**Background**

Our research group studies luggage that keeps itself upright. A tall case on wheels pitches forward when the person pushing it brakes or meets a sill. We need a self-balancing wheeled carrier cart: it goes under a case, senses the load on its wheels and moves the case's weight forwards or back. It is pushed by hand and needs no driven wheels. We will build about ten a year for our own experiments and demonstrations.

**Goals**

- Carry a 3 kg test case with its centre of mass 178 mm above its mounting faces.
- Move that centre at least 75 mm forwards and 75 mm back from the middle, each in 0.45 s or less.
- Hold a commanded position within ±4 mm.
- With power cut, the test case must not swing over by itself.
- Read each wheel's load at least 50 times a second, within 5% at any swivel angle.
- Run 30 minutes on a charge, and charge without removing the battery.
- Show the drive to students when the case is off.

**Constraints**

- The case fixes with four M4 screws on a 263 x 137 mm rectangle.
- Footprint at most 410 x 320 mm, with the wheels at any swivel angle and the load at either end of its travel, the case itself left out. Mounting faces at most 240 mm above the floor when level.
- Mass at most 4 kg without the case.
- Take without damage a hand leaning with 150 N on one mounting point, and 100 N fore and aft at the mounting faces when the wheels meet a kerb.
- Our control code runs on an Arduino Uno (68.6 x 53.3 mm), linked by USB to a computer.
- One hand switch must cut the drive, within reach at any position of the load.
- Indoor use on smooth floors with door sills.
- Parts and outside work: about €1,000 per carrier. Our workshop does the assembly with hand tools.

---

## What the moving case asks for

Fore and aft is X, across is Y. The case can slide or tilt. Its bolts stand 131.5 mm from the middle, so a slide of 75 mm each way sweeps 2 x (131.5 + 75) = 413 mm over the bolt centres alone, past the 410 mm limit. Tilting wins. With the axis 72 mm under the mounting faces, the case's centre is 250 mm over it, and 75 mm needs asin(75/250) = 17.5°. I design for ±20° of working swing and put rubber stop pads at ±25°, where the shift is 106 mm.

- **Lean:** 3 kg x 9.81 x 0.25 m x sin 20° = 2.5 N·m. At 25° it is 3.1, about 3.2 with the cradle.
- **Speed:** the case and cradle have about 0.25 kg·m² about the axis, 0.19 of it from 3 kg at 0.25 m.
- **Wheel load:** (3.3 + 3) kg x 9.81 / 4 = 15 N at rest.

## Choices that set the layout

| Question | Chosen | Rejected, and why |
|---|---|---|
| Who holds the lean? | Two springs, with small servos for the rest | Servos alone: 2.5 N·m held against 0.56 lasting from the pair. Servos over four times stronger strain the cost aim, and the case falls when power is cut |
| How many servos? | Two, 1.4 N·m stall each | One: about 1.1 N·m at speed gives 4.5 rad/s² and 0.52 s for 17.5°. Too slow |
| How do they share the load? | Bevel differential | Both horns fixed to the cradle: any error between their zeros makes them push against each other |
| What carries the cradle? | Two ball bearings | A keel rubbing on the base: 42 N x 0.3 x 50 mm = 0.63 N·m of friction, more than the lasting torque |
| How is a wheel weighed? | Load cell inside a leaf flexure | Sliding guides: 15 N x 22 mm trail / 9 mm height = 37 N on each guide pair. At friction 0.2 that hides up to 15 N, the whole reading |

## Springs that cancel the case

A fin reaches from the cradle's keel through a slot in the base. Two extension springs pull on its pin, 75 mm under the axis, from anchors 97 mm to either side. At 25° one pulls with 45 N and the other with 3 N, which gives 3.0 N·m. About 0.2 N·m is left for the servos.

The wire is 1.8 mm, the outside diameter 22 mm, the rate 0.67 N/mm. At 20° the hooks see 41 N x 19.3 MPa per newton = 790 MPa. With 129 MPa at the slack end, the fatigue safety is 1 / (332/579 + 461/2031) = 1.25.

## Two servos, one tilt

The servos stand on the base and face each other along the tilt axis. Each turns a side gear. Two planets on a cross shaft sit in a frame tied to the cradle by two wings. The tilt is the mean of the servo angles, and a difference only spins the planets.

| Tilt drive | Value |
|---|---|
| Needed to hold, rated case at 25° | 0.2 N·m |
| Lasting / stall, both servos | 0.56 / 2.8 N·m |
| Available at the speed of a fast shift | about 2.0 N·m |
| Time for 17.5° | 2 x √(0.305 / 8.2) = 0.39 s |

The mitre gears are module 3 with 18 teeth. A mesh carries 0.7 N·m / 23.5 mm = 30 N, about 3.4 MPa at the tooth root, against a tensile strength of about 48 MPa, so sintered nylon is enough at stall. Backlash of 0.4 mm suits sintered teeth and costs 0.4/27 rad = 0.85° of free tilt, or ±1.9 mm at the case's centre.

Each 688 bearing sits in a block on the cradle and runs on a steel pin in the back of a servo tower. The horns then carry only torque and some 15 N of gear thrust. The keel, radius 50 mm, clears the base by 1 mm.

## Weighing at any swivel angle

A 50 kg button cell lies between each caster and the base. Two spring-steel leaves, 0.5 mm thick and 6.5 mm apart, take the moment from trail and drag as push and pull. Upright they are soft: 12EI/L³ summed over eight bars is about 23 N/mm, an estimated hundredth of the cell's stiffness. Bolt heads set 0.4 mm clear of the base catch a lifted caster.

## Materials and processes at ten a year

No piece justifies a mould.

| Piece | Material | Process | What it asks of the shape |
|---|---|---|---|
| Cradle with posts | PA12 | Powder printing | Posts hollow, with holes to let powder out |
| Side and planet gears | PA12 | Powder printing | Seats reamed, horn holes drilled |
| Gear frame, wings, servo towers | PETG, clear or tinted | Filament printing | Layers laid along the load; seats in frame and towers reamed |
| Base plate, 10 mm | Clear acrylic | Laser | Small holes drilled in a jig |
| Caster leaves | Spring steel | Laser | Flat, one thickness |
| Balance springs | Spring steel | Winding | Hooks bent gently, no initial tension |
| Leaf posts | Stainless 304 | Turning, riveting | Long spigots to upset |
| Spring anchors, pivot pins, planet shaft | Stainless 303 | Turning; shaft also ground | Round throughout |
| Planet spacer | Aluminium 6061 | Turning | Drilled from both ends |
| Bearing blocks | Aluminium 6061 | Milling | Outline and seat in one set-up |
| Wing washers | Acetal | Turning | Spigot and flange |
| Battery clamp and pad | Aluminium 5052, foam | Laser and bend; laser | One strip, four bends |
| Sensor board | FR4 | Board maker | Four layers |

A 10 mm aluminium base would weigh 2.4 kg against 1.1 kg and take the carrier past 4 kg. A thinner one would hide the cells. With 200 N in the middle of the 312 mm between casters, the acrylic sees about 4 MPa at the section cut by the spring slot.

## Bought parts, power and leads

Bought: servos with 12-bit encoders, casters, cells, bearings, bushes, pads, the controller, and a protected 11.1 V, 1,000 mAh pack. The switch, the charging socket and the USB-C socket sit in one side wall of the cradle.

The sensor board has six converters at 80 samples a second, four of them for the wheels. Cell leads run under the base, rise through a duct to a fork on one tower, and cross to the cradle in a slack loop. Each servo has its own lead to the board.

## Assembly and service

1. Fit pads, clips and spring anchors to the base.
2. Hang the flexures, set the guide bolts on a feeler gauge and fit the casters.
3. Fit boards, battery and gear frame in the cradle. Lower each servo tower in 12.5 mm outboard, slide it into mesh and screw its bearing block to the cradle.
4. Lower this upper body onto four dowels and screw the towers from below.
5. Even out the meshes, tighten everything and hook in the springs.

For service, the upper body lifts off once the springs, eight tower screws and the cell plugs are undone and the cell leads are out of their forks.

## Check against the brief

| Target | Verdict |
|---|---|
| 3 kg case, four M4 on 263 x 137 | Met |
| 75 mm each way | Met: 85 mm at 20°, 106 mm at the pads |
| 0.45 s | 0.39 s worked out; to be tested |
| ±4 mm | ±1.9 mm from the mitre gears' backlash alone; to be tested |
| No swing with power cut | 0.2 N·m left at most, against servo friction; to be tested |
| 50 readings a second | Met: 80 at the converters |
| 5% at any swivel | To be tested: 5% of 15 N is only 0.15% of a 50 kg cell's range. Missed from about 20 N of drag at a wheel |
| 30 minutes | Holds if the average stays under 2 A; to be tested |
| Charging in place | Met |
| Drive visible | From above, through the frame's tinted 7 mm roof; a sample print must show how clearly the teeth are seen. To keep it moving without the case, the springs are unhooked |
| 410 x 320 mm; 240 mm high | Met: 407 x 286 with wheels swivelled out; 214. To be checked with the push handle on |
| 4 kg | 3.3 kg estimated, push handle not counted; to be weighed |
| 150 N and 100 N without damage | Missed: the carrier tips well before 100 N fore and aft, and can tip before 150 N on a post's outer edge. Strength to be tested |
| Uno and USB | Met |
| One switch in reach | Met: it tilts with the cradle's wall, and its centre stays at least 31 mm over the base |
| Door sills; assembly with hand tools | To be tested on the first carrier |
| €1,000 | Not costed, and quotes must be in before release; small servos with springs, no tooling, and bought casters and cells serve it |

The casters stand 156 mm from the middle, nearly as far out as 410 mm allows. A hand on one post drives the cradle to its pad, where the post's screw is 150 mm out and a wheel turned inwards stands at 134 mm. The empty carrier then tips from 32 N x 134 / 16 = 268 N; with the casters 20 mm further in it would tip from about 100 N.

One weak spot I don't accept, because a falling case can hurt someone: the carrier still tips too easily. On a post's outer edge, 165 mm out, 32 N x 134 / 31 = 138 N is enough. With the wheels blocked, about 20 N at the mounting faces tips it empty, and about 39 N with the case on and level. Before release a push handle must rise from the base beside the case, since even 7 kg on 410 mm tips at 69 N x 205 / 214 = 66 N. Against 100 N at the mounting faces, a hand 900 mm up then holds the empty carrier with (100 x 214 - 32 x 134) / 900 = 19 N; whether it does so in time must be tested at a kerb. Still to be worked out are the handle's place beside a swinging case, whose width has to be agreed, and a foot that passes 19 N x 0.81 m = 15 N·m into the acrylic, all within 4 kg and the footprint. The model that follows doesn't have the handle.

Other weak spots, still open:

- Loads under half the rated moment need the springs unhooked, at 24 N each. They can then fall to a pad when power is cut, so softer springs must be worked out for them.
- From about 20 N of drag at a wheel, the guide bolts touch and that reading is off for the moment. A sill can do this, so either the flexure must get stiffer against drag or the group must say that a reading may drop out there.
- Endless swinging from pad to pad leaves the spring hooks little fatigue margin, a safety of about 1.08. The control code must keep repeated swings within ±20°.

design.py (build123d, millimetres) builds the pieces and their assembly, and ends with product, the parts list, where each made piece names the folder of its shop programs. Its other words: bodies: what moves as one, the first standing still; joins: how the copies of a body hold; joints: a tree, each at 0 in the pose drawn; holds_by: the pair that keeps a setting, or hand, or load; stops: copies that meet at the end of a range; couples: gears, screws, belts and cables; rolls: how it runs on the floor; springs: their two ends; cables: drawn only; order: each copy with the way it comes from, and how far; show: about six seconds of the product at work; set: formed after fitting; along: threaded on before the wire is fixed; carries: the load of its use; yearly: how many are made in a year; spec: the ratings, loads, sizes and flows of such a product; drives: what moves each axis; tools: tool points with their payload. Part 1 of 2:

FILE: design.py
"""A V-shaped cradle that two bus servos tilt, through a bevel differential, over a plate on four weighing casters."""

from math import acos, atan, cos, degrees, pi, radians, sin, tan

from build123d import *


ON_FACE = (Align.CENTER, Align.CENTER, Align.MIN)
UNDER_FACE = (Align.CENTER, Align.CENTER, Align.MAX)
LEAD = 0.4  # lead-in on bores and shaft ends
CLEAR = {2.5: 2.9, 3: 3.4, 4: 4.5}  # clearance holes by screw size
WIDE_M4, FITTED_M2 = 4.8, 2.1  # a coarse hole that takes up the prints' scatter; a close one for screws that carry torque
INSERT_WALL = 0.5  # a heat-set insert stands this far round its thread

# Casters, in their own frame: the plate's top is z = 0
CASTER_X, CASTER_Y, CASTER_H = 156, 95.25, 72
PLATE_L, PLATE_W, PLATE_T = 67, 55, 1.5
GUIDE_PITCH = (51.5, 34.5)
RACE_D, RACE_H, KINGPIN_D = 24, 4.5, 8  # swivel head
FORK_BACK, FORK_FRONT, FORK_W, FORK_T = -25, 29, 25, 2
FORK_KNEE, FORK_TIP = -27, -63
WHEEL_D, WHEEL_W, WHEEL_EDGE, TRAIL = 50, 20, 2, 22
AXLE_D = 6  # riveted flush in the cheeks
AXLE_Z = WHEEL_D / 2 - CASTER_H

# Load cells. Two leaves on four posts make a parallel flexure round each: soft upright and stiff against rocking, so that the cell bears the wheel's load alone
CELL_L, CELL_W, CELL_T, BUTTON_D, BUTTON_H = 25, 30, 5, 11, 4
BUTTON_CROWN = 50  # radius of the button's face
CELL_GAP = CELL_T + BUTTON_H
FLOAT = 0.4  # how far a lifted caster may drop
LEAF_T, LEAF_W, LEAF_PAD_D, LEAF_HOLE = 0.5, 3, 10, 7.1
STAY_D, STAY_SPIGOT_D, STAY_HEAD_D = 9, 7, 8.5  # the leaves' posts
STAY_FOOT, STAY_HEAD = 1, 0.5  # upset ends; a post stands on the thick one, and the thin one stays clear of the other plate
STAY_L = CELL_GAP - STAY_FOOT + STAY_HEAD
LEAF_Z = (STAY_FOOT, CELL_GAP - STAY_FOOT - LEAF_T)
BOLT_WASHER_D, BOLT_WASHER_T = 9, 0.8
GUIDE_HOLE = 5  # the guide bolts pass the base without touching it

# Base
BASE_L, BASE_W, BASE_T = 381, 243, 10
BASE_R, RIM_R = 1, 0.4  # breaks the plate's corners and the cradle's sharp ends
BASE_Z = CASTER_H + CELL_T + BUTTON_H
BASE_TOP = BASE_Z + BASE_T

# Cradle; it and all that tilts with it are measured from the tilt axis
KEEL_R, FLANK, FLANK_T = 50, 30, 5
KEEL_GAP = 1  # the bearings carry the cradle, and the keel runs clear of the base
AXIS_Z = BASE_TOP + KEEL_GAP + KEEL_R
RIM, CRADLE_W, SIDE_T = 43, 225, 9
POST, POST_X, POST_Y, POST_TOP = 34, 131.5, 68.5, 72
POST_WALL, POST_CAP, POWDER_HOLE = 4, 15, 6  # hollow posts
RECESS_L, RECESS_H, RECESS_Z, RECESS_DEPTH = 69, 28, -3.5, 5
TILT_RANGE = 25  # as far as the stop pads
INNER_R = KEEL_R - FLANK_T
WINDOW_UP = 28  # the towers' windows end this far up the flanks, and stay 13 from the towers at full tilt

# Balance springs: they pull from both sides on a fin that reaches from the keel through the base
FIN_Y, FIN_R, FIN_T, FIN_ROOT_W, FIN_TIP_W = 100, 75, 12, 20, 11
FIN_GAP, FIN_GAP_L = 5, 16  # the fork in its tip, from the pin upward
FIN_PIN_D, FIN_PIN_PRESS = 4, 0.1  # ISO 2338
FIN_SLOT = (144, 22)  # the fin and the springs' coils, which rise with it, stay clear while the stop pads give
ANCHOR_X, ANCHOR_FOOT_D, ANCHOR_FOOT_T, ANCHOR_D = 97, 14, 3, 8
ANCHOR_NECK_D, ANCHOR_NECK_L, ANCHOR_HEAD_T, ANCHOR_TAP = 4, 2.5, 1.5, 8
ANCHOR_DROP = 17  # from the base to the middle of the neck
SPRING_WIRE, SPRING_D, SPRING_COILS, SPRING_SIDE = 1.8, 22, 19.25, 1  # 0.67 N/mm; the hooks are crossed, and lie side by side on the pin
SPRING_MEAN = SPRING_D - SPRING_WIRE
SPRING_HOOK = 16.5  # from the last coil to the hook's crown: a German loop, 0.8 of the bore high
SPRING_SLOPE = degrees(atan((AXIS_Z - FIN_R - BASE_Z + ANCHOR_DROP) / ANCHOR_X))  # down from the pin to the anchor
SPRING_FREE = SPRING_COILS * SPRING_WIRE + 2 * SPRING_HOOK  # both lengths are between the middles of the hooks' wire
SPRING_L = ANCHOR_X / cos(radians(SPRING_SLOPE)) + (FIN_PIN_D + ANCHOR_NECK_D) / 2 + SPRING_WIRE

# Differential: four straight mitre gears
MODULE, TEETH, PRESSURE_ANGLE, FACE, BACKLASH = 3, 18, 20, 10, 0.4
GEAR_TOE, GEAR_BACK = 21.8, 30.8  # flat faces, from the cone's apex
GEAR_HOLES, GEAR_HOLE_D, GEAR_HOLE_R = 6, 4, 13.5
HUB_D, HORN_GRIP = 20, 8.5
SHAFT_D, SHAFT_L, SHAFT_PLAY = 8, 82, 0.04  # planet shaft
SPACER_D, SPACER_BORE, SPACER_L = 12, 8.2, 43.2
BUSH_D, BUSH_L, BUSH_FLANGE_D, BUSH_FLANGE_T = 10, 10, 15, 1  # flanged plain bush 8 x 10 x 10

# Gear frame and wings
FRAME_HALF, FRAME_L, FRAME_TOP, FRAME_BOTTOM, FRAME_R = 38, 60, 39, -38, 5
FRAME_ROOM, FRAME_CORNER = 32, 7.5
FRAME_FLOAT = 0.7  # up and down between the wings, until the side gears have centred it and its screws are tightened
EAR_Z, FLARE_Z = 21.5, 30
ROOT_T, FOOT_T, WING_TIP_Z = 5, 10, 34.5
WING_LAND = 1  # blunts the foot's sharp ends
STRUT_X, STRUT_ANGLE, STRUT_T = 77.5, 28, 8.5
ROOT_SCREW_Y, ROOT_SCREW_Z, ACCESS_D, KEY_HOLE = 20, -2, 6.2, 4.5
WING_SCREW_UP, WASHER_D, WASHER_T = 100, 17, 1.5
WASHER_SPIGOT_D, WASHER_SPIGOT_L, WING_PLAY = 7.8, 6, 0.8
RIB_UP, RIB_L, RIB_T, RIB_H, RIB_PLAY = 42, 24, 3, 3, 0.4  # ribs that locate wings and battery

# Servo: Dynamixel XL430 case, horn and screw patterns
SERVO_W, SERVO_H, SERVO_L, SERVO_TOP = 28.5, 46.5, 34, 11.25
HORN_D, HORN_T, HORN_SUNK, HORN_PCD, HORN_PILOT_D, HORN_PILOT_H = 20.5, 2, 3, 16, 8, 1.5
SERVO_SIDE_HOLES = [(11, -4), (23, -28)]  # behind the front face, above the axis; a diagonal of the 12 x 24 pattern
SERVO_TOP_PITCH, SERVO_TAP = 16, 4.5
SOCKET_X, SOCKET_Z, PLUG_W, PLUG_T, PLUG_L, PLUG_IN = 7, -19, 9.5, 3.8, 6.5, 5.5  # JST EH, 3 pins
PLUG_PITCH, PLUG_GRIP = 2.5, 0.04
SERVO_Y = 35.5

# Servo towers, measured from the servo's front face
TOWER_W, TOWER_TOP, TOWER_FRONT_T = 37, 16.5, 4
POCKET_W, POCKET_L, TOWER_BACK = SERVO_W + 0.4, SERVO_L + 4, 45.5
POCKET_FLOOR = SERVO_TOP - SERVO_H
TOWER_FOOT = BASE_TOP - AXIS_Z
BRIDGE_Z, BRIDGE_TOP = -10, 9  # the bridge for the pivot pin; the plugs lie under it
TOWER_SCREWS = [(x, y) for x in (-11.5, 11.5) for y in (3.5, 27.5)]
TOWER_DOWELS = [(0, 3.5), (0, 27.5)]
DOWEL_D, DOWEL_L, DOWEL_PLAY = 4, 12, 0.1  # ISO 2338
DOWEL_IN_BASE, DOWEL_IN_TOWER, DRILL_POINT = 5.5, 7, 118  # blind at both ends, so that it can't fall out
DRIVE_SLIDE = 12.5  # a drive is lowered this far out, where its gear passes the frame, and slid into mesh
CELL_CLAMP, BUS_CLAMP = (23.2, 43, -7.5), (21, 38, -7.5)  # forks on the bridge's sides, where the leads leave the base
DUCT_W, DUCT_L = 14, 8  # passes the cells' leads and their plugs through the base

# Pivots
BEARING_BORE, BEARING_D, BEARING_W, BEARING_INNER_D = 8, 16, 5, 10.6  # bearing 688
PIN_IN, PIN_COLLAR_D, PIN_COLLAR_T, PIN_PRESS = 7, 10.5, 2.5, 0.08  # the shank is knurled
JOURNAL_D = BEARING_BORE - 0.02  # f7: the inner ring stands still under its load and slides on
SEAT_D = BEARING_D - 0.005  # K7, a light press
PIN_JOURNAL = BEARING_W + 1
BLOCK_Y = SERVO_Y + TOWER_BACK + PIN_COLLAR_T
BLOCK_T, BLOCK_R, BLOCK_LIP_D, BLOCK_FILLET = 8, 11, 13.5, 3.5
BLOCK_SEAT_Z, BLOCK_FOOT_L, BLOCK_FOOT_T, BLOCK_SCREW_X = -30, 48, 6, 19
SADDLE_LIP, SADDLE_L = 2, 13
PAD_D, PAD_TOP_D, PAD_H, PAD_Y = 20, 16.8, 8, 25  # rubber stop pads

# Boards and battery, placed on a flank by (up the slope, across, above it)
UNO_L, UNO_W, UNO_AT = 68.6, 53.3, (27.5, -96.8, 2.5)
UNO_HOLES = [(14, 2.5), (15.2, 50.8), (66, 7.6), (66, 35.6)]  # Arduino Uno pattern
HEADER_PITCH, HEADER_H, PCB_T = 2.54, 8.5, 1.6
UNO_HEADERS = {"power": (36.8, 2.5, 8), "analog": (57.2, 2.5, 6), "low": (54.6, 50.8, 8), "high": (30.3, 50.8, 10)}  # centre and pins
BOARD_L, BOARD_W, BOARD_R, BOARD_AT = 70, 52, 2, (65, 72.5, 3)
BOARD_HOLE_D, BOARD_HOLE_PITCH = 2.7, (63, 45)
BOSS_D = 7
CELL_SOCKETS = [(x, y) for y in (-21.5, -0.5) for x in (-17, -1, 15)]  # JST PH, 4 pins: four wheels, two for the handle
BUS_SOCKETS = [(-32, 0), (-25.6, 0)]  # JST EH, 3 pins: far servo, near servo
SUPPLY_TERMINAL, LINK_SOCKET = (29.5, 11), (8, 22.5)
BATTERY_L, BATTERY_W, BATTERY_H, BATTERY_AT = 35, 56, 17, (53, -73, 0)
XT_W, XT_H, XT_L, XT_GRIP, XT_IN, XT_WALL, XT_PITCH = 5.2, 10.2, 10, 7, 5.5, 0.7, 5  # XT30 plug pair
XT_AT, XT_LIP = (94, -68, 7), 0.8  # the harness's half snaps into a fork
XT_GROOVE_X, XT_GROOVE_L, XT_GROOVE_DEPTH = 7.5, 2.5, 0.6  # its grip grooves, in which two ribs of the fork take push and pull
CLAMP_W, CLAMP_T, CLAMP_R, CLAMP_EAR, CLAMP_PLAY, CLAMP_Y = 14, 1, 1, 12, 1.5, -17  # beyond the near tower, where a driver reaches both screws
FOAM_L, FOAM_T, FOAM_SQUEEZE = 30, 4, 1.3
CLAMP_SCREW_X = BATTERY_L / 2 + CLAMP_PLAY + CLAMP_T + 7.5
CLAMP_BOSS_H = 2
SWITCH_X, SWITCH_Z, SWITCH_SUNK, SWITCH_PANEL_T = 116, 32, 2, 2  # in the far wall behind a post, in reach at any tilt
SWITCH_RIM, SWITCH_CUT, SWITCH_DEPTH = (21, 15, 2), (19.2, 13), 12.5  # snap-in rocker switch 21 x 15
SWITCH_TABS, SWITCH_TAB = (0, -7), (0.8, 4.8, 7.5)
CHARGE_X, CHARGE_Z, CHARGE_THREAD, CHARGE_L = 135.5, 35, 8, 13  # barrel socket 5.5 x 2.1, M8 x 1, beside the switch
CHARGE_WELL_D, CHARGE_SUNK, CHARGE_NUT_AF, CHARGE_NUT_T = 12, 4, 10, 2
HOST_X, HOST_Z = -132.5, 35  # in the far wall behind the other post
HOST_RIM, HOST_CUT, HOST_DEPTH = (16, 8, 2), (13.6, 5.6), 10  # snap-in USB-C socket
CLIP_SIZE, CLIP_ROOM = (12, 14, 5), (5, 3)  # stick-on cable clips
CLIP_X, CLIP_Y, LANE_X, LANE_Y = 60, SERVO_Y + CELL_CLAMP[1], 88, 10
CELL_LEAD_D, BUS_WIRE_D, SUPPLY_LEAD_D, CHARGE_LEAD_D, HOST_LEAD_D = 2, 1.2, 1.6, 1.2, 2
RIBBON_T, RIBBON_W = 1, 7.6  # the widest has six cores at 1.27
HOOK_L, HOOK_WALL, HOOK_PLAY, HOOK_LIP = 5, 1.5, 0.2, 0.3  # forks that the leads are pressed into
SUPPLY_LANE, SUPPLY_HOOKS, SUPPLY_H = FRAME_L / 2 + 8.5, (72, 88), 9
WALL_LANE, CELL_HOOK, CELL_H = CRADLE_W / 2 - SIDE_T - 1.3, 40, 22
RIBBON_LANE, RIBBON_H = WALL_LANE - RIBBON_T, 8
BUS_HOOK, BUS_H = 42.5, 24  # the near servo's lead passes over the battery and the frame's screws


def slope_z(x, radius):
    """Height at x of the flank that touches a circle about the tilt axis."""
    return x * tan(radians(FLANK)) - radius / cos(radians(FLANK))


def slope_x(z, radius):
    return (z + radius / cos(radians(FLANK))) / tan(radians(FLANK))


def trough(radius):
    """The cradle's section: two flanks that meet in an arc about the tilt axis."""
    x = radius * sin(radians(FLANK))
    z, rim = slope_z(x, radius), slope_x(RIM, radius)
    with BuildSketch(Plane.XZ) as section:
        with BuildLine():
            Polyline((x, z), (rim, RIM), (-rim, RIM), (-x, z))
            ThreePointArc((-x, z), (0, -radius), (x, z))
        make_face()
    return section.sketch


def bore(d, depth, lead=LEAD):
    """A hole down from z = 0, with a lead-in."""
    with BuildPart(mode=Mode.PRIVATE) as hole:
        Cylinder(d / 2, depth, align=UNDER_FACE)
        Cone(d / 2, d / 2 + lead, lead, align=UNDER_FACE)
    return hole.part


def blind_hole(d, depth):
    """A drilled blind hole down from z = 0."""
    r = d / 2
    with BuildPart(mode=Mode.PRIVATE) as hole:
        Cylinder(r, depth, align=UNDER_FACE)
        with Locations((0, 0, -depth)):
            Cone(0, r, r / tan(radians(DRILL_POINT / 2)), align=UNDER_FACE)
    return hole.part


def lead_hook(d, stack, foot, lip=HOOK_LIP):
    """A fork with a narrow mouth for leads that run along x, one above the other about z = 0; it stands foot lower."""
    slot, room = d + HOOK_PLAY, stack + HOOK_PLAY
    with BuildPart(mode=Mode.PRIVATE) as hook:
        with BuildSketch(Plane.YZ):
            with Locations((0, -foot)):
                Rectangle(slot + 2 * HOOK_WALL, foot + room / 2 + HOOK_WALL, align=(Align.CENTER, Align.MIN))
            Rectangle(slot, room, mode=Mode.SUBTRACT)
            Rectangle(d - lip, 2 * room, align=(Align.CENTER, Align.MIN), mode=Mode.SUBTRACT)
            with Locations((0, room / 2 + HOOK_WALL)):  # lead-in
                Polygon((-slot / 2, 0), (0, -slot), (slot / 2, 0), align=None, mode=Mode.SUBTRACT)
        extrude(amount=HOOK_L / 2, both=True)
    return hook.part


def insert_hole(size, depth):
    return bore(size + 2 * INSERT_WALL, depth, 0.3)


# Places. A pair is the right or far one first, then the other, half a turn on.
HALF_TURN = Rot(0, 0, 180)
PAIR = [Location(), HALF_TURN]
TO_X, TO_Y, FLIP = Rot(0, 90, 0), Rot(-90, 0, 0), Rot(180, 0, 0)  # turn a piece's z to +x, +y, -z
RIGHT_FLANK, LEFT_FLANK = FLANKS = [half * Rot(0, -FLANK, 0) * Pos(0, 0, -INNER_R) for half in PAIR]
TOWERS = [half * Pos(0, SERVO_Y, 0) for half in PAIR]
BLOCKS = [half * Pos(0, BLOCK_Y, 0) for half in PAIR]
POSTS = [Pos(i * POST_X, j * POST_Y, POST_TOP) for i in (-1, 1) for j in (-1, 1)]
CORNERS = [(i * CASTER_X, j * CASTER_Y) for j in (-1, 1) for i in (-1, 1)]
GUIDES = [(i * GUIDE_PITCH[0] / 2, j * GUIDE_PITCH[1] / 2) for i in (-1, 1) for j in (-1, 1)]
CASTER_STAYS, BASE_STAYS = GUIDES[::3], GUIDES[1:3]  # one diagonal stands on the caster, the other hangs from the base
UNO, BOARD, BATTERY = LEFT_FLANK * Pos(UNO_AT), RIGHT_FLANK * Pos(BOARD_AT), RIGHT_FLANK * Pos(BATTERY_AT)
BOARD_HOLES = [(i * BOARD_HOLE_PITCH[0] / 2, j * BOARD_HOLE_PITCH[1] / 2) for i in (-1, 1) for j in (-1, 1)]
BOARD_BOSSES = [UNO * Pos(x, y) for x, y in UNO_HOLES] + [BOARD * Pos(x, y) for x, y in BOARD_HOLES]
CLAMP = BATTERY * Pos(0, CLAMP_Y, CLAMP_BOSS_H)
CLAMP_BOSSES = [CLAMP * Pos(i * CLAMP_SCREW_X, 0) for i in (-1, 1)]
SWITCH = Pos(SWITCH_X, CRADLE_W / 2 - SWITCH_SUNK, SWITCH_Z) * TO_Y
HOST = Pos(HOST_X, CRADLE_W / 2 - SWITCH_SUNK, HOST_Z) * TO_Y
CHARGE = Pos(CHARGE_X, CRADLE_W / 2 - CHARGE_SUNK, CHARGE_Z) * TO_Y
XT_SEAT = RIGHT_FLANK * Pos(XT_AT) * Rot(0, 0, 90)
BLOCK_SEATS = [block * Pos(i * BLOCK_SCREW_X, BLOCK_T / 2, BLOCK_SEAT_Z) for block in BLOCKS for i in (-1, 1)]
WING_SEATS = [flank * Pos(WING_SCREW_UP, 0) for flank in FLANKS]
ROOT_SEATS = [half * Pos(FRAME_HALF, j * ROOT_SCREW_Y, ROOT_SCREW_Z) * TO_X for half in PAIR for j in (-1, 1)]
SIDE_SEATS = [Pos(i * TOWER_W / 2, y, z) * Rot(0, i * 90, 0) for i in (-1, 1) for y, z in SERVO_SIDE_HOLES]
HORN_HOLES = [Rot(0, 0, 45 + 90 * k) * Pos(HORN_PCD / 2, 0) for k in range(4)]
HORN_Y = SERVO_Y - HORN_T
FOOT_HOLES = [(i * x, i * (SERVO_Y + y)) for i in (1, -1) for x, y in TOWER_SCREWS]
FOOT_DOWELS = [(i * x, i * (SERVO_Y + y)) for i in (1, -1) for x, y in TOWER_DOWELS]
DUCT = (CELL_CLAMP[0], CLIP_Y)
FIN_PIN = Pos(0, FIN_Y, -FIN_R)
ANCHORS = [(i * ANCHOR_X, FIN_Y + i * SPRING_SIDE) for i in (1, -1)]
PAD_X = (KEEL_R - (KEEL_R + KEEL_GAP - PAD_H) * cos(radians(FLANK - TILT_RANGE))) / sin(radians(FLANK - TILT_RANGE)) + PAD_TOP_D / 2


def make_base_plate():
    with BuildPart() as plate:
        with BuildSketch():
            RectangleRounded(BASE_L, BASE_W, BASE_R)
            with Locations(*CORNERS), Locations(*CASTER_STAYS):
                Circle(GUIDE_HOLE / 2, mode=Mode.SUBTRACT)
            with Locations(*CORNERS), Locations(*BASE_STAYS):
                Circle(CLEAR[4] / 2, mode=Mode.SUBTRACT)
            with Locations(*FOOT_HOLES, *ANCHORS):
                Circle(CLEAR[4] / 2, mode=Mode.SUBTRACT)
            with Locations(DUCT):
                SlotOverall(DUCT_W, DUCT_L, mode=Mode.SUBTRACT)
            with Locations((0, FIN_Y)):
                SlotOverall(*FIN_SLOT, mode=Mode.SUBTRACT)
        extrude(amount=BASE_T)
        with Locations(*[(x, y, BASE_T) for x, y in FOOT_DOWELS]):
            add(blind_hole(DOWEL_D + DOWEL_PLAY, DOWEL_IN_BASE), mode=Mode.SUBTRACT)
    return plate.part


def make_caster_leaf():
    with BuildPart() as leaf:
        with BuildSketch():
            Rectangle(*[pitch + LEAF_W for pitch in GUIDE_PITCH])
            Rectangle(*[pitch - LEAF_W for pitch in GUIDE_PITCH], mode=Mode.SUBTRACT)
            with Locations(*GUIDES):
                Circle(LEAF_PAD_D / 2)
                Circle(LEAF_HOLE / 2, mode=Mode.SUBTRACT)
        extrude(amount=LEAF_T)
    return leaf.part


def make_leaf_post():
    with BuildPart() as post:
        Cylinder(STAY_SPIGOT_D / 2, STAY_L, align=ON_FACE)
        with Locations((0, 0, CELL_GAP / 2)):
            Cylinder(STAY_D / 2, LEAF_Z[1] - LEAF_Z[0] - LEAF_T)
        Cylinder(STAY_HEAD_D / 2, STAY_FOOT, align=ON_FACE)
        with Locations((0, 0, STAY_L)):
            Cylinder(STAY_HEAD_D / 2, STAY_HEAD, align=UNDER_FACE)
        Hole(2)
    return post.part


def make_spring_anchor():
    with BuildPart() as anchor:
        Cylinder(ANCHOR_FOOT_D / 2, ANCHOR_FOOT_T, align=ON_FACE)
        Cylinder(ANCHOR_D / 2, ANCHOR_DROP + ANCHOR_NECK_L / 2 + ANCHOR_HEAD_T, align=ON_FACE)
        chamfer(anchor.edges().sort_by(Axis.Z)[-1], LEAD)
        with Locations((0, 0, ANCHOR_DROP)):
            Cylinder(ANCHOR_D, ANCHOR_NECK_L, mode=Mode.SUBTRACT)
            Cylinder(ANCHOR_NECK_D / 2, ANCHOR_NECK_L)
        with Locations(FLIP):
            add(blind_hole(4, ANCHOR_TAP), mode=Mode.SUBTRACT)
    return anchor.part


def spring_hook():
    """Half a turn of wire about z, on a leg that runs along +y into the coils."""
    r = SPRING_MEAN / 2
    leg = SPRING_HOOK - r
    with BuildPart(mode=Mode.PRIVATE) as hook:
        with BuildLine():
            Line((r, leg), (r, 0))
            ThreePointArc((r, 0), (0, -r), (-r, 0))
        with BuildSketch(Plane.XZ.offset(-leg)), Locations((r, 0)):
            Circle(SPRING_WIRE / 2 - 0.01)
        sweep()
    return hook.part


def make_balance_spring():
    with BuildPart() as spring:
        with Locations((0, 0, SPRING_L / 2)):
            Cylinder(SPRING_D / 2, SPRING_L - 2 * SPRING_HOOK + SPRING_WIRE)
            Hole(SPRING_D / 2 - SPRING_WIRE)
        with Locations(Rot(90, 0, 0), Pos(0, 0, SPRING_L) * Rot(0, 0, 90) * Rot(-90, 0, 0)), Locations((0, SPRING_MEAN / 2)):
            add(spring_hook())
        Cylinder(SPRING_D, SPRING_L, align=ON_FACE, mode=Mode.INTERSECT)
    return spring.part


def make_cradle():
    room_w, window_y = CRADLE_W - 2 * SIDE_T, (SERVO_Y - TOWER_FRONT_T - 1, BLOCK_Y - 1)
    with BuildPart() as cradle:
        extrude(trough(KEEL_R), amount=CRADLE_W / 2, both=True)
        fillet(cradle.edges().filter_by(Axis.Y).group_by(Axis.Z)[-1], RIM_R)
        extrude(trough(INNER_R), amount=room_w / 2, both=True, mode=Mode.SUBTRACT)

        for side in (-1, 1):  # hollow posts
            with BuildSketch(Plane.XZ.offset(side * POST_Y)):
                near, far = POST_X - POST / 2, POST_X + POST / 2
                Polygon((near, slope_z(near, INNER_R + 1)), (far, slope_z(far, INNER_R + 1)), (far, POST_TOP), (near, POST_TOP), align=None)
                mirror(about=Plane.YZ)
            extrude(amount=POST / 2, both=True)
            with BuildSketch(Plane.XZ.offset(side * POST_Y)):
                near, far = near + POST_WALL, far - POST_WALL
                Polygon((near, slope_z(near, INNER_R)), (far, slope_z(far, INNER_R)), (far, POST_TOP - POST_CAP), (near, POST_TOP - POST_CAP), align=None)
                mirror(about=Plane.YZ)
            extrude(amount=POST / 2 - POST_WALL, both=True, mode=Mode.SUBTRACT)
        with Locations(*POSTS):
            add(insert_hole(4, 12), mode=Mode.SUBTRACT)
            with Locations((0, 0, -POST_CAP - 1)), GridLocations(0, 2 * POWDER_HOLE, 1, 2):
                Cylinder(POWDER_HOLE / 2, POST_TOP, align=UNDER_FACE, mode=Mode.SUBTRACT)

        with Locations(*PAIR), Locations((0, room_w / 2, RECESS_Z)):
            Box(RECESS_L, 2 * RECESS_DEPTH, RECESS_H, mode=Mode.SUBTRACT)

        for side in (-1, 1):  # saddles for the bearing blocks and windows for the towers
            with BuildSketch(Plane.XZ.offset(side * (window_y[1] + SADDLE_L / 2))):
                top = BLOCK_SEAT_Z + SADDLE_LIP
                Polygon((0, slope_z(0, INNER_R + 1)), (slope_x(top, INNER_R + 1), top), (-slope_x(top, INNER_R + 1), top), align=None)
                with Locations((0, -INNER_R - 1)):
                    Rectangle(KEEL_R, KEEL_R, align=(Align.CENTER, Align.MAX), mode=Mode.SUBTRACT)
            extrude(amount=SADDLE_L / 2, both=True)
            with BuildSketch(Plane.XZ.offset(side * sum(window_y) / 2)):
                edge = [(RIGHT_FLANK * Pos(WINDOW_UP, 0, h)).position for h in (-2 * KEEL_R, FLANK_T)]
                Polygon(*[(p.X, p.Z) for p in edge], *[(-p.X, p.Z) for p in edge[::-1]], align=None)
            extrude(amount=(window_y[1] - window_y[0]) / 2, both=True, mode=Mode.SUBTRACT)
        with Locations(*PAIR), Locations((0, window_y[1] + SADDLE_L / 2, BLOCK_SEAT_Z)):
            Box(BLOCK_FOOT_L + 2 * RIB_PLAY, SADDLE_L, 2 * SADDLE_LIP, align=ON_FACE, mode=Mode.SUBTRACT)
        with Locations(*BLOCK_SEATS):
            add(insert_hole(4, 8), mode=Mode.SUBTRACT)

        with Locations(*FLANKS), Locations((RIB_UP, 0, 0)), GridLocations(0, FRAME_L + RIB_T + 2 * RIB_PLAY, 1, 2):
            Box(RIB_L, RIB_T, 2 * RIB_H)
        with Locations(*WING_SEATS):
            add(insert_hole(4, FLANK_T), mode=Mode.SUBTRACT)
        with Locations(*ROOT_SEATS):  # a hex key reaches the frame's screws from under the flanks
            Cylinder(KEY_HOLE / 2, STRUT_X, align=ON_FACE, mode=Mode.SUBTRACT)

        with BuildSketch(Plane.XZ.offset(-FIN_Y)):  # the springs' fin
            neck = FIN_GAP_L - FIN_R
            Polygon((0, -INNER_R - 1), (0, -FIN_R), (FIN_TIP_W / 2, -FIN_R), (FIN_TIP_W / 2, neck), (FIN_ROOT_W / 2, -INNER_R - 1), align=None)
            mirror(about=Plane.YZ)
            with Locations((0, -FIN_R)):
                Circle(FIN_TIP_W / 2)
        extrude(amount=FIN_T / 2, both=True)
        with Locations(FIN_PIN):
            Box(FIN_ROOT_W, FIN_GAP, 2 * FIN_GAP_L, mode=Mode.SUBTRACT)
            with Locations(Pos(0, FIN_T / 2) * TO_Y):
                add(bore(FIN_PIN_D - FIN_PIN_PRESS, FIN_T), mode=Mode.SUBTRACT)

        with Locations(BATTERY):  # fence round the battery
            with Locations((0, BATTERY_W / 2 + RIB_PLAY + RIB_T / 2)):
                Box(RIB_L, RIB_T, 2 * RIB_H)
            with Locations((0, -BATTERY_W / 2 - RIB_PLAY - RIB_T / 2)):
                Box(RIB_L, RIB_T, 2 * RIB_H)
            with Locations((0, -CLAMP_Y)), GridLocations(BATTERY_L + RIB_T + 2 * RIB_PLAY, 0, 2, 1):
                Box(RIB_T, RIB_L / 2, 2 * RIB_H)
        with Locations(*BOARD_BOSSES):
            Cylinder(BOSS_D / 2, FLANK_T, align=UNDER_FACE)
            add(insert_hole(2.5, 5.5), mode=Mode.SUBTRACT)
        with Locations(*CLAMP_BOSSES):
            Box(CLAMP_EAR - 2, CLAMP_W, FLANK_T, align=UNDER_FACE)
            add(insert_hole(3, 5.5), mode=Mode.SUBTRACT)

        for place, rim, cut in ((SWITCH, SWITCH_RIM, SWITCH_CUT), (HOST, HOST_RIM, HOST_CUT)):  # sunk into the far wall
            with Locations(place):
                Box(rim[0] + 1, rim[1] + 1, SWITCH_SUNK, align=ON_FACE, mode=Mode.SUBTRACT)
                Box(*cut, SWITCH_PANEL_T, align=UNDER_FACE, mode=Mode.SUBTRACT)
                with Locations((0, 0, -SWITCH_PANEL_T)):
                    Box(rim[0] + 1, rim[1] + 1, SIDE_T - SWITCH_SUNK - SWITCH_PANEL_T, align=UNDER_FACE, mode=Mode.SUBTRACT)
        with Locations(CHARGE * Pos(0, 0, CHARGE_SUNK)):
            CounterBoreHole(CHARGE_THREAD / 2 + 0.2, CHARGE_WELL_D / 2, CHARGE_SUNK, SIDE_T)

        with Locations(RIGHT_FLANK):  # strain reliefs
            with Locations((SUPPLY_HOOKS[0], -SUPPLY_LANE, SUPPLY_H), (SUPPLY_HOOKS[1], SUPPLY_LANE, SUPPLY_H)):
                add(lead_hook(SUPPLY_LEAD_D, 2 * SUPPLY_LEAD_D, SUPPLY_H + 1))
            with Locations((CELL_HOOK, WALL_LANE, CELL_H)):
                add(lead_hook(CELL_LEAD_D, 4 * CELL_LEAD_D, 2 * CELL_LEAD_D + 2))
            with Locations(Pos(BUS_HOOK, -SUPPLY_LANE, BUS_H) * Rot(0, 0, 90)):
                add(lead_hook(BUS_WIRE_D, 3 * BUS_WIRE_D, BUS_H + 1))
        with Locations(XT_SEAT * Pos(XT_GROOVE_X, 0)):
            add(lead_hook(XT_W, XT_H, XT_AT[2] + 1, XT_LIP))
            with GridLocations(0, XT_W + HOOK_PLAY, 1, 2):
                Box(XT_GROOVE_L - HOOK_PLAY, 2 * XT_GROOVE_DEPTH, XT_H + 2 * HOOK_PLAY)
        with Locations((0, RIBBON_LANE, RIBBON_H - INNER_R)):  # three ribbons on edge, side by side
            add(lead_hook(3 * RIBBON_T, RIBBON_W, RIBBON_H + 1))
    return cradle.part


ROOT_X = FRAME_HALF + ROOT_T
STRUT_Z = slope_z(STRUT_X, INNER_R - FOOT_T)
SHOULDER_Z = STRUT_Z + (STRUT_X - ROOT_X) * tan(radians(STRUT_ANGLE))


def make_gear_frame():
    skin = INNER_R - FRAME_FLOAT
    with BuildPart() as frame:
        with BuildSketch(Plane.XZ) as section:
            with BuildLine():
                Polyline((0, FRAME_BOTTOM), (slope_x(FRAME_BOTTOM, skin), FRAME_BOTTOM), (FRAME_HALF, slope_z(FRAME_HALF, skin)), (FRAME_HALF, EAR_Z), (ROOT_X, EAR_Z), (ROOT_X, SHOULDER_Z))
                wall = Polyline((0, FRAME_TOP), (FRAME_HALF, FRAME_TOP), (FRAME_HALF, FLARE_Z))
                TangentArc(wall @ 1, (ROOT_X, SHOULDER_Z), tangent=(0, -1))
                mirror(about=Plane.YZ)
            make_face()
            fillet(section.vertices().group_by(Axis.Y)[-1].filter_by(lambda v: abs(v.X) > 1), FRAME_R)
            room, cut = FRAME_ROOM, FRAME_ROOM - FRAME_CORNER
            Polygon((-cut, -room), (cut, -room), (room, -cut), (room, room), (-room, room), (-room, -cut), align=None, mode=Mode.SUBTRACT)
        extrude(amount=FRAME_L / 2, both=True)
        with Locations(*PAIR), Locations(Pos(FRAME_HALF, 0) * TO_X):
            add(bore(SHAFT_D, FRAME_HALF - FRAME_ROOM), mode=Mode.SUBTRACT)
        with Locations(*ROOT_SEATS):
            add(insert_hole(3, FRAME_HALF - FRAME_ROOM), mode=Mode.SUBTRACT)
    return frame.part


def make_wing():
    upper, rise = INNER_R - FOOT_T, tan(radians(STRUT_ANGLE))
    under = SHOULDER_Z - STRUT_T / cos(radians(STRUT_ANGLE))
    apex = ROOT_X + (under - slope_z(ROOT_X, upper)) / (rise + tan(radians(FLANK)))
    step_x, step_z = ROOT_X + RIB_PLAY, EAR_Z - FRAME_FLOAT
    heel_z, tip_x = slope_z(FRAME_HALF + WING_LAND, INNER_R), slope_x(WING_TIP_Z - WING_LAND, INNER_R)
    with BuildPart() as wing:
        with BuildSketch(Plane.XZ):
            Polygon((FRAME_HALF, heel_z), (slope_x(heel_z, INNER_R), heel_z), (tip_x, WING_TIP_Z - WING_LAND), (tip_x, WING_TIP_Z), (slope_x(WING_TIP_Z, upper), WING_TIP_Z), (STRUT_X, STRUT_Z),
                    (step_x, SHOULDER_Z - RIB_PLAY * rise), (step_x, step_z), (FRAME_HALF, step_z), align=None)
            Polygon((ROOT_X, slope_z(ROOT_X, upper)), (apex, slope_z(apex, upper)), (ROOT_X, under), align=None, mode=Mode.SUBTRACT)
        extrude(amount=FRAME_L / 2, both=True)
        with BuildSketch(Plane.YZ.offset(FRAME_HALF)):  # slides up and down on the planet shaft's end and shuts it in
            SlotCenterToCenter(2 * FRAME_FLOAT, SHAFT_D + 0.2, rotation=90)
        extrude(amount=SHAFT_L / 2 - FRAME_HALF + 0.3, mode=Mode.SUBTRACT)
        with BuildSketch(Plane.YZ.offset(FRAME_HALF)), Locations((0, ROOT_SCREW_Z)), GridLocations(2 * ROOT_SCREW_Y, 0, 2, 1):
            SlotCenterToCenter(2 * FRAME_FLOAT, CLEAR[3], rotation=90)
        extrude(amount=ROOT_T, mode=Mode.SUBTRACT)
        with Locations(*ROOT_SEATS[:2]), Locations((0, 0, ROOT_T)):
            Cylinder(ACCESS_D / 2, STRUT_X, align=ON_FACE, mode=Mode.SUBTRACT)
        with Locations((slope_x(ROOT_SCREW_Z - ACCESS_D / 2, INNER_R), 0, ROOT_SCREW_Z)), GridLocations(0, 2 * ROOT_SCREW_Y, 1, 2):
            Cylinder(ACCESS_D / 2 - WING_LAND, FOOT_T, align=UNDER_FACE, mode=Mode.SUBTRACT)  # blunts the mouths of the hex key's holes under the foot
        with Locations(WING_SEATS[0]):
            Hole((CLEAR[4] + WING_PLAY) / 2, FOOT_T)
            with Locations((0, 0, FOOT_T)):
                add(bore(WASHER_SPIGOT_D + WING_PLAY, WASHER_SPIGOT_L + 0.5), mode=Mode.SUBTRACT)
    return wing.part


def make_wing_washer():
    with BuildPart() as washer:
        Cylinder(WASHER_SPIGOT_D / 2, WASHER_SPIGOT_L, align=UNDER_FACE)
        chamfer(washer.edges().sort_by(Axis.Z)[0], LEAD)
        Cylinder(WASHER_D / 2, WASHER_T, align=ON_FACE)
        Hole(CLEAR[4] / 2)
    return washer.part


def mitre_gear():
    """A straight mitre gear with spherical involute teeth; the cone's apex is the origin, and a tooth lies on +x."""
    pitch, pitch_r = pi / 4, MODULE * TEETH / 2
    cone = pitch_r / sin(pitch)
    base = pi / 2 - acos(sin(pitch) * cos(radians(PRESSURE_ANGLE)))
    root, tip = pitch - atan(1.2 * MODULE / cone), pitch + atan(MODULE / cone)
    involute = lambda g: acos(min(1, cos(g) / cos(base))) / sin(base) - acos(min(1, tan(base) / tan(g)))
    half_gap = lambda g: pi / (2 * TEETH) + BACKLASH / (4 * pitch_r) - involute(pitch) + involute(max(g, base))
    on_end = lambda g, length: (length / cos(g - pitch) * sin(g), length / cos(g - pitch) * cos(g))
    toe, heel = on_end(tip, cone - FACE), on_end(tip, cone)
    with BuildPart(mode=Mode.PRIVATE) as gap:
        for z in (toe[1] - 1, GEAR_BACK + 1):
            point = lambda g, side: (z * tan(g) * cos(half_gap(g)), side * z * tan(g) * sin(half_gap(g)))
            flank = [base + (tip + 0.01 - base) * (k / 6) ** 1.5 for k in range(7)]
            with BuildSketch(Plane.XY.offset(z)):
                with BuildLine():
                    Polyline(point(base, -1), point(root, -1), point(root, 1), point(base, 1))
                    Spline(*[point(g, 1) for g in flank])
                    ThreePointArc(point(flank[-1], 1), (z * tan(flank[-1]), 0), point(flank[-1], -1))
                    Spline(*[point(g, -1) for g in flank[::-1]])
                make_face()
        loft(ruled=True)
    with BuildPart(mode=Mode.PRIVATE) as gear:
        with BuildSketch(Plane.XZ):
            Polygon((0, GEAR_TOE), (sum(toe) - GEAR_TOE, GEAR_TOE), toe, heel, (sum(heel) - GEAR_BACK, GEAR_BACK), (0, GEAR_BACK), align=None)
        revolve(axis=Axis.Z)
        with PolarLocations(0, TEETH, 180 / TEETH):
            add(gap.part, mode=Mode.SUBTRACT)
        with PolarLocations(GEAR_HOLE_R, GEAR_HOLES):
            Hole(GEAR_HOLE_D / 2, 2 * GEAR_BACK)
    return gear.part


def make_side_gear():
    with BuildPart() as gear:
        add(mitre_gear())
        with Locations((0, 0, GEAR_BACK)):
            Cylinder(HUB_D / 2, HORN_Y - GEAR_BACK, align=ON_FACE)
        with Locations((0, 0, HORN_Y)):  # seat and holes for the XL430's horn
            add(bore(HORN_PILOT_D + 0.2, HORN_PILOT_H + 0.5), mode=Mode.SUBTRACT)
        with Locations(Pos(0, 0, GEAR_TOE) * FLIP), Locations(*HORN_HOLES):
            CounterBoreHole(FITTED_M2 / 2, 2.1, HORN_Y - GEAR_TOE - HORN_GRIP, HORN_Y)
    return gear.part


def make_planet_gear():
    with BuildPart() as gear:
        add(mitre_gear())
        with Locations((0, 0, GEAR_BACK)):
            add(bore(BUSH_D, GEAR_BACK - GEAR_TOE), mode=Mode.SUBTRACT)
    return gear.part


def make_planet_shaft():
    with BuildPart() as shaft:
        Cylinder((SHAFT_D - SHAFT_PLAY) / 2, SHAFT_L)
        chamfer(shaft.edges().filter_by(GeomType.CIRCLE), 2 * LEAD)
    return shaft.part


def make_planet_spacer():
    with BuildPart() as spacer:
        Cylinder(SPACER_D / 2, SPACER_L)
        chamfer(spacer.edges().filter_by(GeomType.CIRCLE), LEAD)
        with Locations(Location(), FLIP), Locations((0, 0, SPACER_L / 2)):
            add(bore(SPACER_BORE, SPACER_L / 2), mode=Mode.SUBTRACT)
    return spacer.part


def make_servo_tower():
    along = (Align.CENTER, Align.MIN, Align.MIN)
    with BuildPart() as tower:
        with Locations((0, -TOWER_FRONT_T, TOWER_FOOT)):
            Box(TOWER_W, TOWER_FRONT_T + TOWER_BACK, TOWER_TOP - TOWER_FOOT, align=along)
        with Locations((0, 0, POCKET_FLOOR)):
            Box(POCKET_W, POCKET_L, 2 * KEEL_R, align=along, mode=Mode.SUBTRACT)
        chamfer(tower.faces().sort_by(Axis.Z)[-1].edges(), 1)
        with Locations((0, SERVO_L, TOWER_FOOT)):
            Box(TOWER_W, TOWER_BACK, BRIDGE_Z - TOWER_FOOT, align=along, mode=Mode.SUBTRACT)
        with Locations((0, SERVO_L - 4, BRIDGE_TOP)):
            Box(TOWER_W, TOWER_BACK, TOWER_TOP, align=along, mode=Mode.SUBTRACT)
        for side, (x, y, z), d, leads in ((1, CELL_CLAMP, CELL_LEAD_D, 4), (1, BUS_CLAMP, BUS_WIRE_D, 3), (-1, BUS_CLAMP, BUS_WIRE_D, 3)):
            with Locations(Pos(side * x, y, z) * Rot(0, side * 90, 0)):
                add(lead_hook(d, leads * d, x - TOWER_W / 2))
        with Locations(Pos(0, -TOWER_FRONT_T) * Rot(90, 0, 0)):
            add(bore(HORN_D + 1.5, TOWER_FRONT_T), mode=Mode.SUBTRACT)
        with Locations(Pos(0, TOWER_BACK) * TO_Y):
            add(bore(BEARING_BORE, TOWER_BACK - POCKET_L), mode=Mode.SUBTRACT)
        with Locations(*SIDE_SEATS):
            Hole(CLEAR[2.5] / 2, TOWER_W / 4)
        with Locations(*[Pos(x, y, TOWER_FOOT) * FLIP for x, y in TOWER_SCREWS]):
            add(insert_hole(4, 10), mode=Mode.SUBTRACT)
        with Locations(*[Pos(x, y, TOWER_FOOT) * FLIP for x, y in TOWER_DOWELS]):
            add(bore(DOWEL_D + DOWEL_PLAY, 1), mode=Mode.SUBTRACT)
            add(blind_hole(DOWEL_D + DOWEL_PLAY, DOWEL_IN_TOWER), mode=Mode.SUBTRACT)
    return tower.part


def make_pivot_pin():
    with BuildPart() as pin:
        Cylinder((BEARING_BORE + PIN_PRESS) / 2, PIN_IN, align=UNDER_FACE)
        Cylinder(PIN_COLLAR_D / 2, PIN_COLLAR_T, align=ON_FACE)
        Cylinder(JOURNAL_D / 2, PIN_COLLAR_T + PIN_JOURNAL, align=ON_FACE)
        ends = pin.edges().filter_by(GeomType.CIRCLE).sort_by(Axis.Z)
        chamfer([ends[0], ends[-1]], 2 * LEAD)
    return pin.part


def make_bearing_block():
    with BuildPart() as block:
        with BuildSketch(Plane.XZ) as side:
            Circle(BLOCK_R)
            Rectangle(2 * BLOCK_R, -BLOCK_SEAT_Z, align=(Align.CENTER, Align.MAX))
            with Locations((0, BLOCK_SEAT_Z)):
                Rectangle(BLOCK_FOOT_L, BLOCK_FOOT_T, align=(Align.CENTER, Align.MIN))
            fillet(side.vertices().group_by(Axis.Y)[1].sort_by(Axis.X)[1:3], BLOCK_FILLET)
        extrude(amount=-BLOCK_T)
        with Locations(Rot(90, 0, 0)):
            add(bore(SEAT_D, BEARING_W), mode=Mode.SUBTRACT)
            Hole(BLOCK_LIP_D / 2)
        with Locations((0, BLOCK_T / 2, BLOCK_SEAT_Z)), GridLocations(2 * BLOCK_SCREW_X, 0, 2, 1):
            Hole(WIDE_M4 / 2, BLOCK_FOOT_T)
    return block.part


CLAMP_HALF, CLAMP_H = BATTERY_L / 2 + CLAMP_PLAY, BATTERY_H + FOAM_T - FOAM_SQUEEZE - CLAMP_BOSS_H


def make_battery_clamp():
    outer, end = CLAMP_HALF + CLAMP_T, CLAMP_HALF + CLAMP_T + CLAMP_EAR
    with BuildPart() as clamp:
        with BuildSketch(Plane.XZ) as hat:
            right = [(CLAMP_HALF, CLAMP_H), (CLAMP_HALF, 0), (end, 0), (end, CLAMP_T), (outer, CLAMP_T), (outer, CLAMP_H + CLAMP_T)]
            Polygon(*right, *[(-x, z) for x, z in right[::-1]], align=None)
            for corners, radius in (((right[0], right[4]), CLAMP_R), ((right[1], right[5]), CLAMP_R + CLAMP_T)):
                fillet(hat.vertices().filter_by(lambda v: (round(abs(v.X), 3), round(v.Y, 3)) in corners), radius)
        extrude(amount=CLAMP_W / 2, both=True)
        with GridLocations(2 * CLAMP_SCREW_X, 0, 2, 1):
            Hole(CLEAR[3] / 2)
    return clamp.part


def make_battery_pad():
    with BuildPart() as pad:
        Box(FOAM_L, CLAMP_W, FOAM_T, align=ON_FACE)
    return pad.part


def make_sensor_board():
    with BuildPart() as board:
        with BuildSketch():
            RectangleRounded(BOARD_L, BOARD_W, BOARD_R)
            with Locations(*BOARD_HOLES):
                Circle(BOARD_HOLE_D / 2, mode=Mode.SUBTRACT)
        extrude(amount=PCB_T)
    return board.part


# Bought units


def make_caster_plate():
    with BuildPart() as plate:
        Box(PLATE_L, PLATE_W, PLATE_T, align=UNDER_FACE)
        with Locations(*GUIDES):
            Hole(CLEAR[4] / 2)
        with Locations((0, 0, -PLATE_T)):  # upper race and king pin
            Cylinder(RACE_D / 2, RACE_H / 2, align=UNDER_FACE)
            Cylinder(KINGPIN_D / 2, RACE_H + FORK_T + 0.1, align=UNDER_FACE)
        with Locations((0, 0, -PLATE_T - RACE_H - FORK_T - 0.1)):
            Cylinder(KINGPIN_D * 0.8, FORK_T, align=UNDER_FACE)
    return plate.part

def make_caster_fork():
    top = -PLATE_T - RACE_H
    with BuildPart() as fork:
        with BuildSketch(Plane.XZ):
            Polygon((FORK_BACK, top), (FORK_BACK, FORK_KNEE), (FORK_FRONT, FORK_TIP), (FORK_FRONT, top), align=None)
        extrude(amount=FORK_W / 2, both=True)
        with Locations((0, 0, top - FORK_T)):
            Box(2 * PLATE_L, FORK_W - 2 * FORK_T, CASTER_H, align=UNDER_FACE, mode=Mode.SUBTRACT)
        with Locations((0, 0, top)):  # lower race
            Cylinder(RACE_D / 2, RACE_H / 2, align=ON_FACE)
            Hole(KINGPIN_D / 2 + 0.05, RACE_H)
        with Locations(Pos(TRAIL, 0, AXLE_Z) * TO_Y):
            Cylinder(AXLE_D / 2, FORK_W)
    return fork.part


def make_caster_wheel():
    with BuildPart() as wheel:
        Cylinder(WHEEL_D / 2, WHEEL_W)
        fillet(wheel.edges().filter_by(GeomType.CIRCLE), WHEEL_EDGE)
        Cylinder(AXLE_D, FORK_W - 2 * FORK_T - 0.3)
        Hole(AXLE_D / 2 + 0.05)
    return wheel.part


def make_load_cell():
    with BuildPart() as cell:
        Box(CELL_L, CELL_W, CELL_T, align=ON_FACE)
        with BuildSketch(Plane.XZ):
            with Locations((0, CELL_GAP - BUTTON_CROWN)):
                Circle(BUTTON_CROWN)
            Rectangle(BUTTON_D / 2, CELL_GAP, align=(Align.MIN, Align.MIN), mode=Mode.INTERSECT)
        revolve(axis=Axis.Z)
    return cell.part


def make_servo_case():
    with BuildPart() as case:
        with BuildSketch(Plane.XZ):
            with Locations((0, SERVO_TOP - SERVO_H / 2)):
                RectangleRounded(SERVO_W, SERVO_H, 3)
        extrude(amount=-SERVO_L)
        with Locations(TO_Y):
            Hole(HORN_D / 2 + 0.05, HORN_SUNK)
        with Locations(*[Pos(i * SERVO_W / 2, y, z) * TO_X for i in (-1, 1) for y, z in SERVO_SIDE_HOLES]):
            Hole(1.25, SERVO_TAP)
        with Locations((0, SERVO_SIDE_HOLES[0][0], SERVO_TOP)), GridLocations(SERVO_TOP_PITCH, 0, 2, 1):
            Hole(1.25, SERVO_TAP)
        with Locations((0, SERVO_L, SOCKET_Z)), GridLocations(2 * SOCKET_X, 0, 2, 1):
            Box(PLUG_W, 2 * PLUG_IN, PLUG_T, mode=Mode.SUBTRACT)
            with Locations((0, 0, PLUG_T / 2)):  # keyway
                Box(PLUG_W / 2, 2 * PLUG_IN, 1.2, mode=Mode.SUBTRACT)
    return case.part


def make_servo_horn():
    with BuildPart() as horn:
        Cylinder(HORN_D / 2, HORN_T + HORN_SUNK, align=ON_FACE)
        Cylinder(HORN_PILOT_D / 2, HORN_PILOT_H, align=UNDER_FACE)
        with Locations(*HORN_HOLES):
            Hole(1, SERVO_TAP - 0.5)
    return horn.part


def make_servo_plug():
    with BuildPart() as plug:
        Box(PLUG_W + PLUG_GRIP, PLUG_L, PLUG_T, align=(Align.CENTER, Align.MIN, Align.CENTER))
        with Locations((0, PLUG_L / 2, PLUG_T / 2)):
            Box(PLUG_W / 2 - 0.2, PLUG_L, 1)
    return plug.part


def make_controller_board():
    with BuildPart() as board:
        with BuildSketch():
            Polygon((0, 0), (66, 0), (66, 2.5), (UNO_L, 5.1), (UNO_L, 37.9), (66, 40.4), (66, 51.8), (64.5, UNO_W), (0, UNO_W), align=None)
            with Locations(*UNO_HOLES):
                Circle(1.6, mode=Mode.SUBTRACT)
        extrude(amount=PCB_T)
    return board.part


def make_header(pins):
    with BuildPart() as header:
        Box(pins * HEADER_PITCH, HEADER_PITCH - 0.1, HEADER_H, align=ON_FACE)
        with Locations((0, 0, HEADER_H)), GridLocations(HEADER_PITCH, 0, pins, 1):
            Box(1, 1, HEADER_H, mode=Mode.SUBTRACT)
    return header.part


def make_controller_chip():
    with BuildPart() as chip:  # DIP 28 in its socket
        Box(14 * HEADER_PITCH, 10, 3, align=ON_FACE)
        Box(14 * HEADER_PITCH - 1, 6.6, 7, align=ON_FACE)
    return chip.part


def make_controller_chip_legs():
    with BuildPart() as legs:
        Box(14 * HEADER_PITCH - 1, 0.8, 0.3, align=ON_FACE)
        with GridLocations(HEADER_PITCH, 0, 14, 1):
            Box(1.2, 0.8, 2.5, align=ON_FACE)
    return legs.part


def make_controller_pins():
    with BuildPart() as pins:  # programming header
        Box(2 * HEADER_PITCH, 3 * HEADER_PITCH, HEADER_PITCH, align=ON_FACE)
        with GridLocations(HEADER_PITCH, HEADER_PITCH, 2, 3):
            Box(0.64, 0.64, HEADER_H, align=ON_FACE)
    return pins.part


def make_controller_usb():
    with BuildPart() as usb:  # USB type B
        Box(16, 12, 11, align=ON_FACE)
        with Locations((-8, 0, 5.5)):
            Box(18, 8.5, 7.8, mode=Mode.SUBTRACT)
    return usb.part


def make_controller_jack():
    with BuildPart() as jack:  # barrel jack 5.5 x 2.1
        Box(13.4, 9, 11, align=ON_FACE)
        with Locations(Pos(-6.7, 0, 6.5) * TO_X):
            Hole(3.1, 9)
    return jack.part


def make_controller_capacitor():
    with BuildPart() as can:  # 47 uF
        Cylinder(3.15, 5.4, align=ON_FACE)
        fillet(can.edges().sort_by(Axis.Z)[-1], 0.4)
        Box(6.6, 6.6, 1, align=ON_FACE)
    return can.part


def make_controller_resonator():
    with BuildPart() as resonator:
        Box(3.2, 1.3, 0.9, align=ON_FACE)
    return resonator.part


def make_controller_small_part():
    with BuildPart() as part:  # lamp, resistor or diode, 0805
        Box(2, 1.25, 0.8, align=ON_FACE)
    return part.part


def make_battery():
    with BuildPart() as pack:
        Box(BATTERY_L, BATTERY_W, BATTERY_H, align=ON_FACE)
        fillet(pack.edges().filter_by(Axis.Y), 2)
    return pack.part


def xt30(width, height, length, start):
    """The XT30's keyed section, along x."""
    with BuildPart(mode=Mode.PRIVATE) as body:
        with Locations((start, 0, 0)):
            Box(length, width, height, align=(Align.MIN, Align.CENTER, Align.CENTER))
        chamfer(body.edges().filter_by(Axis.X).group_by(Axis.Z)[0], width / 4)
    return body.part


def make_battery_plug():
    with BuildPart() as plug:
        add(xt30(XT_W, XT_H, XT_GRIP, -XT_GRIP))
        add(xt30(XT_W - 2 * XT_WALL + PLUG_GRIP, XT_H - 2 * XT_WALL, XT_IN, 0))
    return plug.part


def make_supply_plug():
    with BuildPart() as plug:
        add(xt30(XT_W, XT_H, XT_L, 0))
        add(xt30(XT_W - 2 * XT_WALL, XT_H - 2 * XT_WALL, XT_IN, 0), mode=Mode.SUBTRACT)
        with Locations((XT_GROOVE_X, 0)), GridLocations(0, XT_W, 1, 2):
            Box(XT_GROOVE_L, 2 * XT_GROOVE_DEPTH, XT_H, mode=Mode.SUBTRACT)
    return plug.part


def snap_in(rim, cut, depth):
    """A housing that snaps into a panel's cut-out; the panel's face is z = 0."""
    with BuildPart(mode=Mode.PRIVATE) as housing:
        Box(*rim, align=ON_FACE)
        Box(cut[0] - 0.2, cut[1] - 0.2, depth, align=UNDER_FACE)
        with BuildSketch(Plane.XZ):  # snap wedges
            end = cut[0] / 2 - 0.1
            Polygon((end, -SWITCH_PANEL_T), (end, 4 - depth), (end + 0.6, -SWITCH_PANEL_T), align=None)
            mirror(about=Plane.YZ)
        extrude(amount=cut[1] / 4, both=True)
    return housing.part


def make_host_socket():
    with BuildPart() as socket:
        add(snap_in(HOST_RIM, HOST_CUT, HOST_DEPTH))
        with BuildSketch(Plane.XY.offset(HOST_RIM[2])):  # USB type C
            SlotOverall(8.34, 2.56)
            Rectangle(6.7, 0.7, mode=Mode.SUBTRACT)
        extrude(amount=-6.2, mode=Mode.SUBTRACT)
    return socket.part


def make_charge_socket():
    with BuildPart() as socket:
        Cylinder(5, 2, align=ON_FACE)
        Cylinder(CHARGE_THREAD / 2, 8, align=UNDER_FACE)
        Cylinder(3.25, CHARGE_L, align=UNDER_FACE)
        with BuildSketch(Plane.XY.offset(2)):
            Circle(3)
            Circle(1, mode=Mode.SUBTRACT)
        extrude(amount=-10, mode=Mode.SUBTRACT)
    return socket.part


def make_charge_nut():
    with BuildPart() as nut:
        with BuildSketch():
            RegularPolygon(CHARGE_NUT_AF / 2, 6, major_radius=False)
            Circle(CHARGE_THREAD / 2, mode=Mode.SUBTRACT)
        extrude(amount=-CHARGE_NUT_T)
    return nut.part


def make_switch_housing():
    length, width = SWITCH_CUT
    with BuildPart() as housing:
        add(snap_in(SWITCH_RIM, SWITCH_CUT, SWITCH_DEPTH))
        Box(length - 2.3, width - 1.7, 9, mode=Mode.SUBTRACT)
        with Locations(Pos(0, 0, 1) * TO_Y):
            Cylinder(0.65, width - 0.8, mode=Mode.SUBTRACT)
        with Locations(*[(x, 0, -SWITCH_DEPTH) for x in SWITCH_TABS]):
            Box(*SWITCH_TAB, align=UNDER_FACE)
    return housing.part


def make_switch_rocker():
    reach, width = SWITCH_CUT[0] / 2 - 1.3, SWITCH_CUT[1]
    with BuildPart() as rocker:
        with BuildSketch(Plane.XZ):
            Circle(reach)
            Polygon((-reach, -2), (reach, -2), (reach, 2.8), (0, 1.3), (-reach, 2.8), align=None, mode=Mode.INTERSECT)
        extrude(amount=width / 2 - 1, both=True)
        with Locations(TO_Y):
            Cylinder(0.6, width - 0.9)
    return rocker.part


def make_cable_clip():
    with BuildPart() as clip:
        Box(*CLIP_SIZE, align=UNDER_FACE)
        with Locations((0, 0, -CLIP_SIZE[2] / 2)):
            Box(CLIP_SIZE[0], *CLIP_ROOM, mode=Mode.SUBTRACT)
    return clip.part


# Standard parts


def make_ring(inner, outer, height, align=ON_FACE):
    with BuildPart() as ring:
        Cylinder(outer / 2, height, align=align)
        Hole(inner / 2)
    return ring.part


def make_insert(size, length):
    return make_ring(size, size + 2 * INSERT_WALL, length, UNDER_FACE)


def make_cap_screw(size, length):
    head, key = {2: (3.8, 1.5), 2.5: (4.5, 2), 3: (5.5, 2.5), 4: (7, 3)}[size]
    with BuildPart() as screw:
        Cylinder(size / 2, length, align=UNDER_FACE)
        Cylinder(head / 2, size, align=ON_FACE)
        chamfer(screw.edges().sort_by(Axis.Z)[-1], size / 10)
        with BuildSketch(Plane.XY.offset(size)):
            RegularPolygon(key / 2, 6, major_radius=False)
        extrude(amount=-0.55 * size, mode=Mode.SUBTRACT)
    return screw.part


def hexagon(height):
    """The 7 mm hexagon of an M4 bolt or nut."""
    with BuildPart(mode=Mode.PRIVATE) as head:
        Cylinder(4.1, height, align=ON_FACE)
        chamfer(head.edges().sort_by(Axis.Z)[-1], 0.5)
        with BuildSketch():
            RegularPolygon(3.5, 6, major_radius=False)
        extrude(amount=height, mode=Mode.INTERSECT)
    return head.part


def make_washer_bolt(length):
    """An M4 hexagon bolt with a captive washer, whose underside is z = 0."""
    with BuildPart() as bolt:
        Cylinder(BOLT_WASHER_D / 2, BOLT_WASHER_T, align=ON_FACE)
        with Locations((0, 0, BOLT_WASHER_T)):
            add(hexagon(2.8))
        Cylinder(2, length - BOLT_WASHER_T, align=UNDER_FACE)
    return bolt.part


def make_guide_nut():
    with BuildPart() as nut:
        add(hexagon(2))
        Hole(2)
    return nut.part


def make_dowel(length):
    with BuildPart() as dowel:
        Cylinder(DOWEL_D / 2, length, align=ON_FACE)
        chamfer(dowel.edges().filter_by(GeomType.CIRCLE), LEAD)
    return dowel.part


def make_planet_bush():
    with BuildPart() as bush:
        Cylinder(BUSH_D / 2, BUSH_L - BUSH_FLANGE_T, align=UNDER_FACE)
        Cylinder(BUSH_FLANGE_D / 2, BUSH_FLANGE_T, align=ON_FACE)
        Hole(SHAFT_D / 2)
    return bush.part
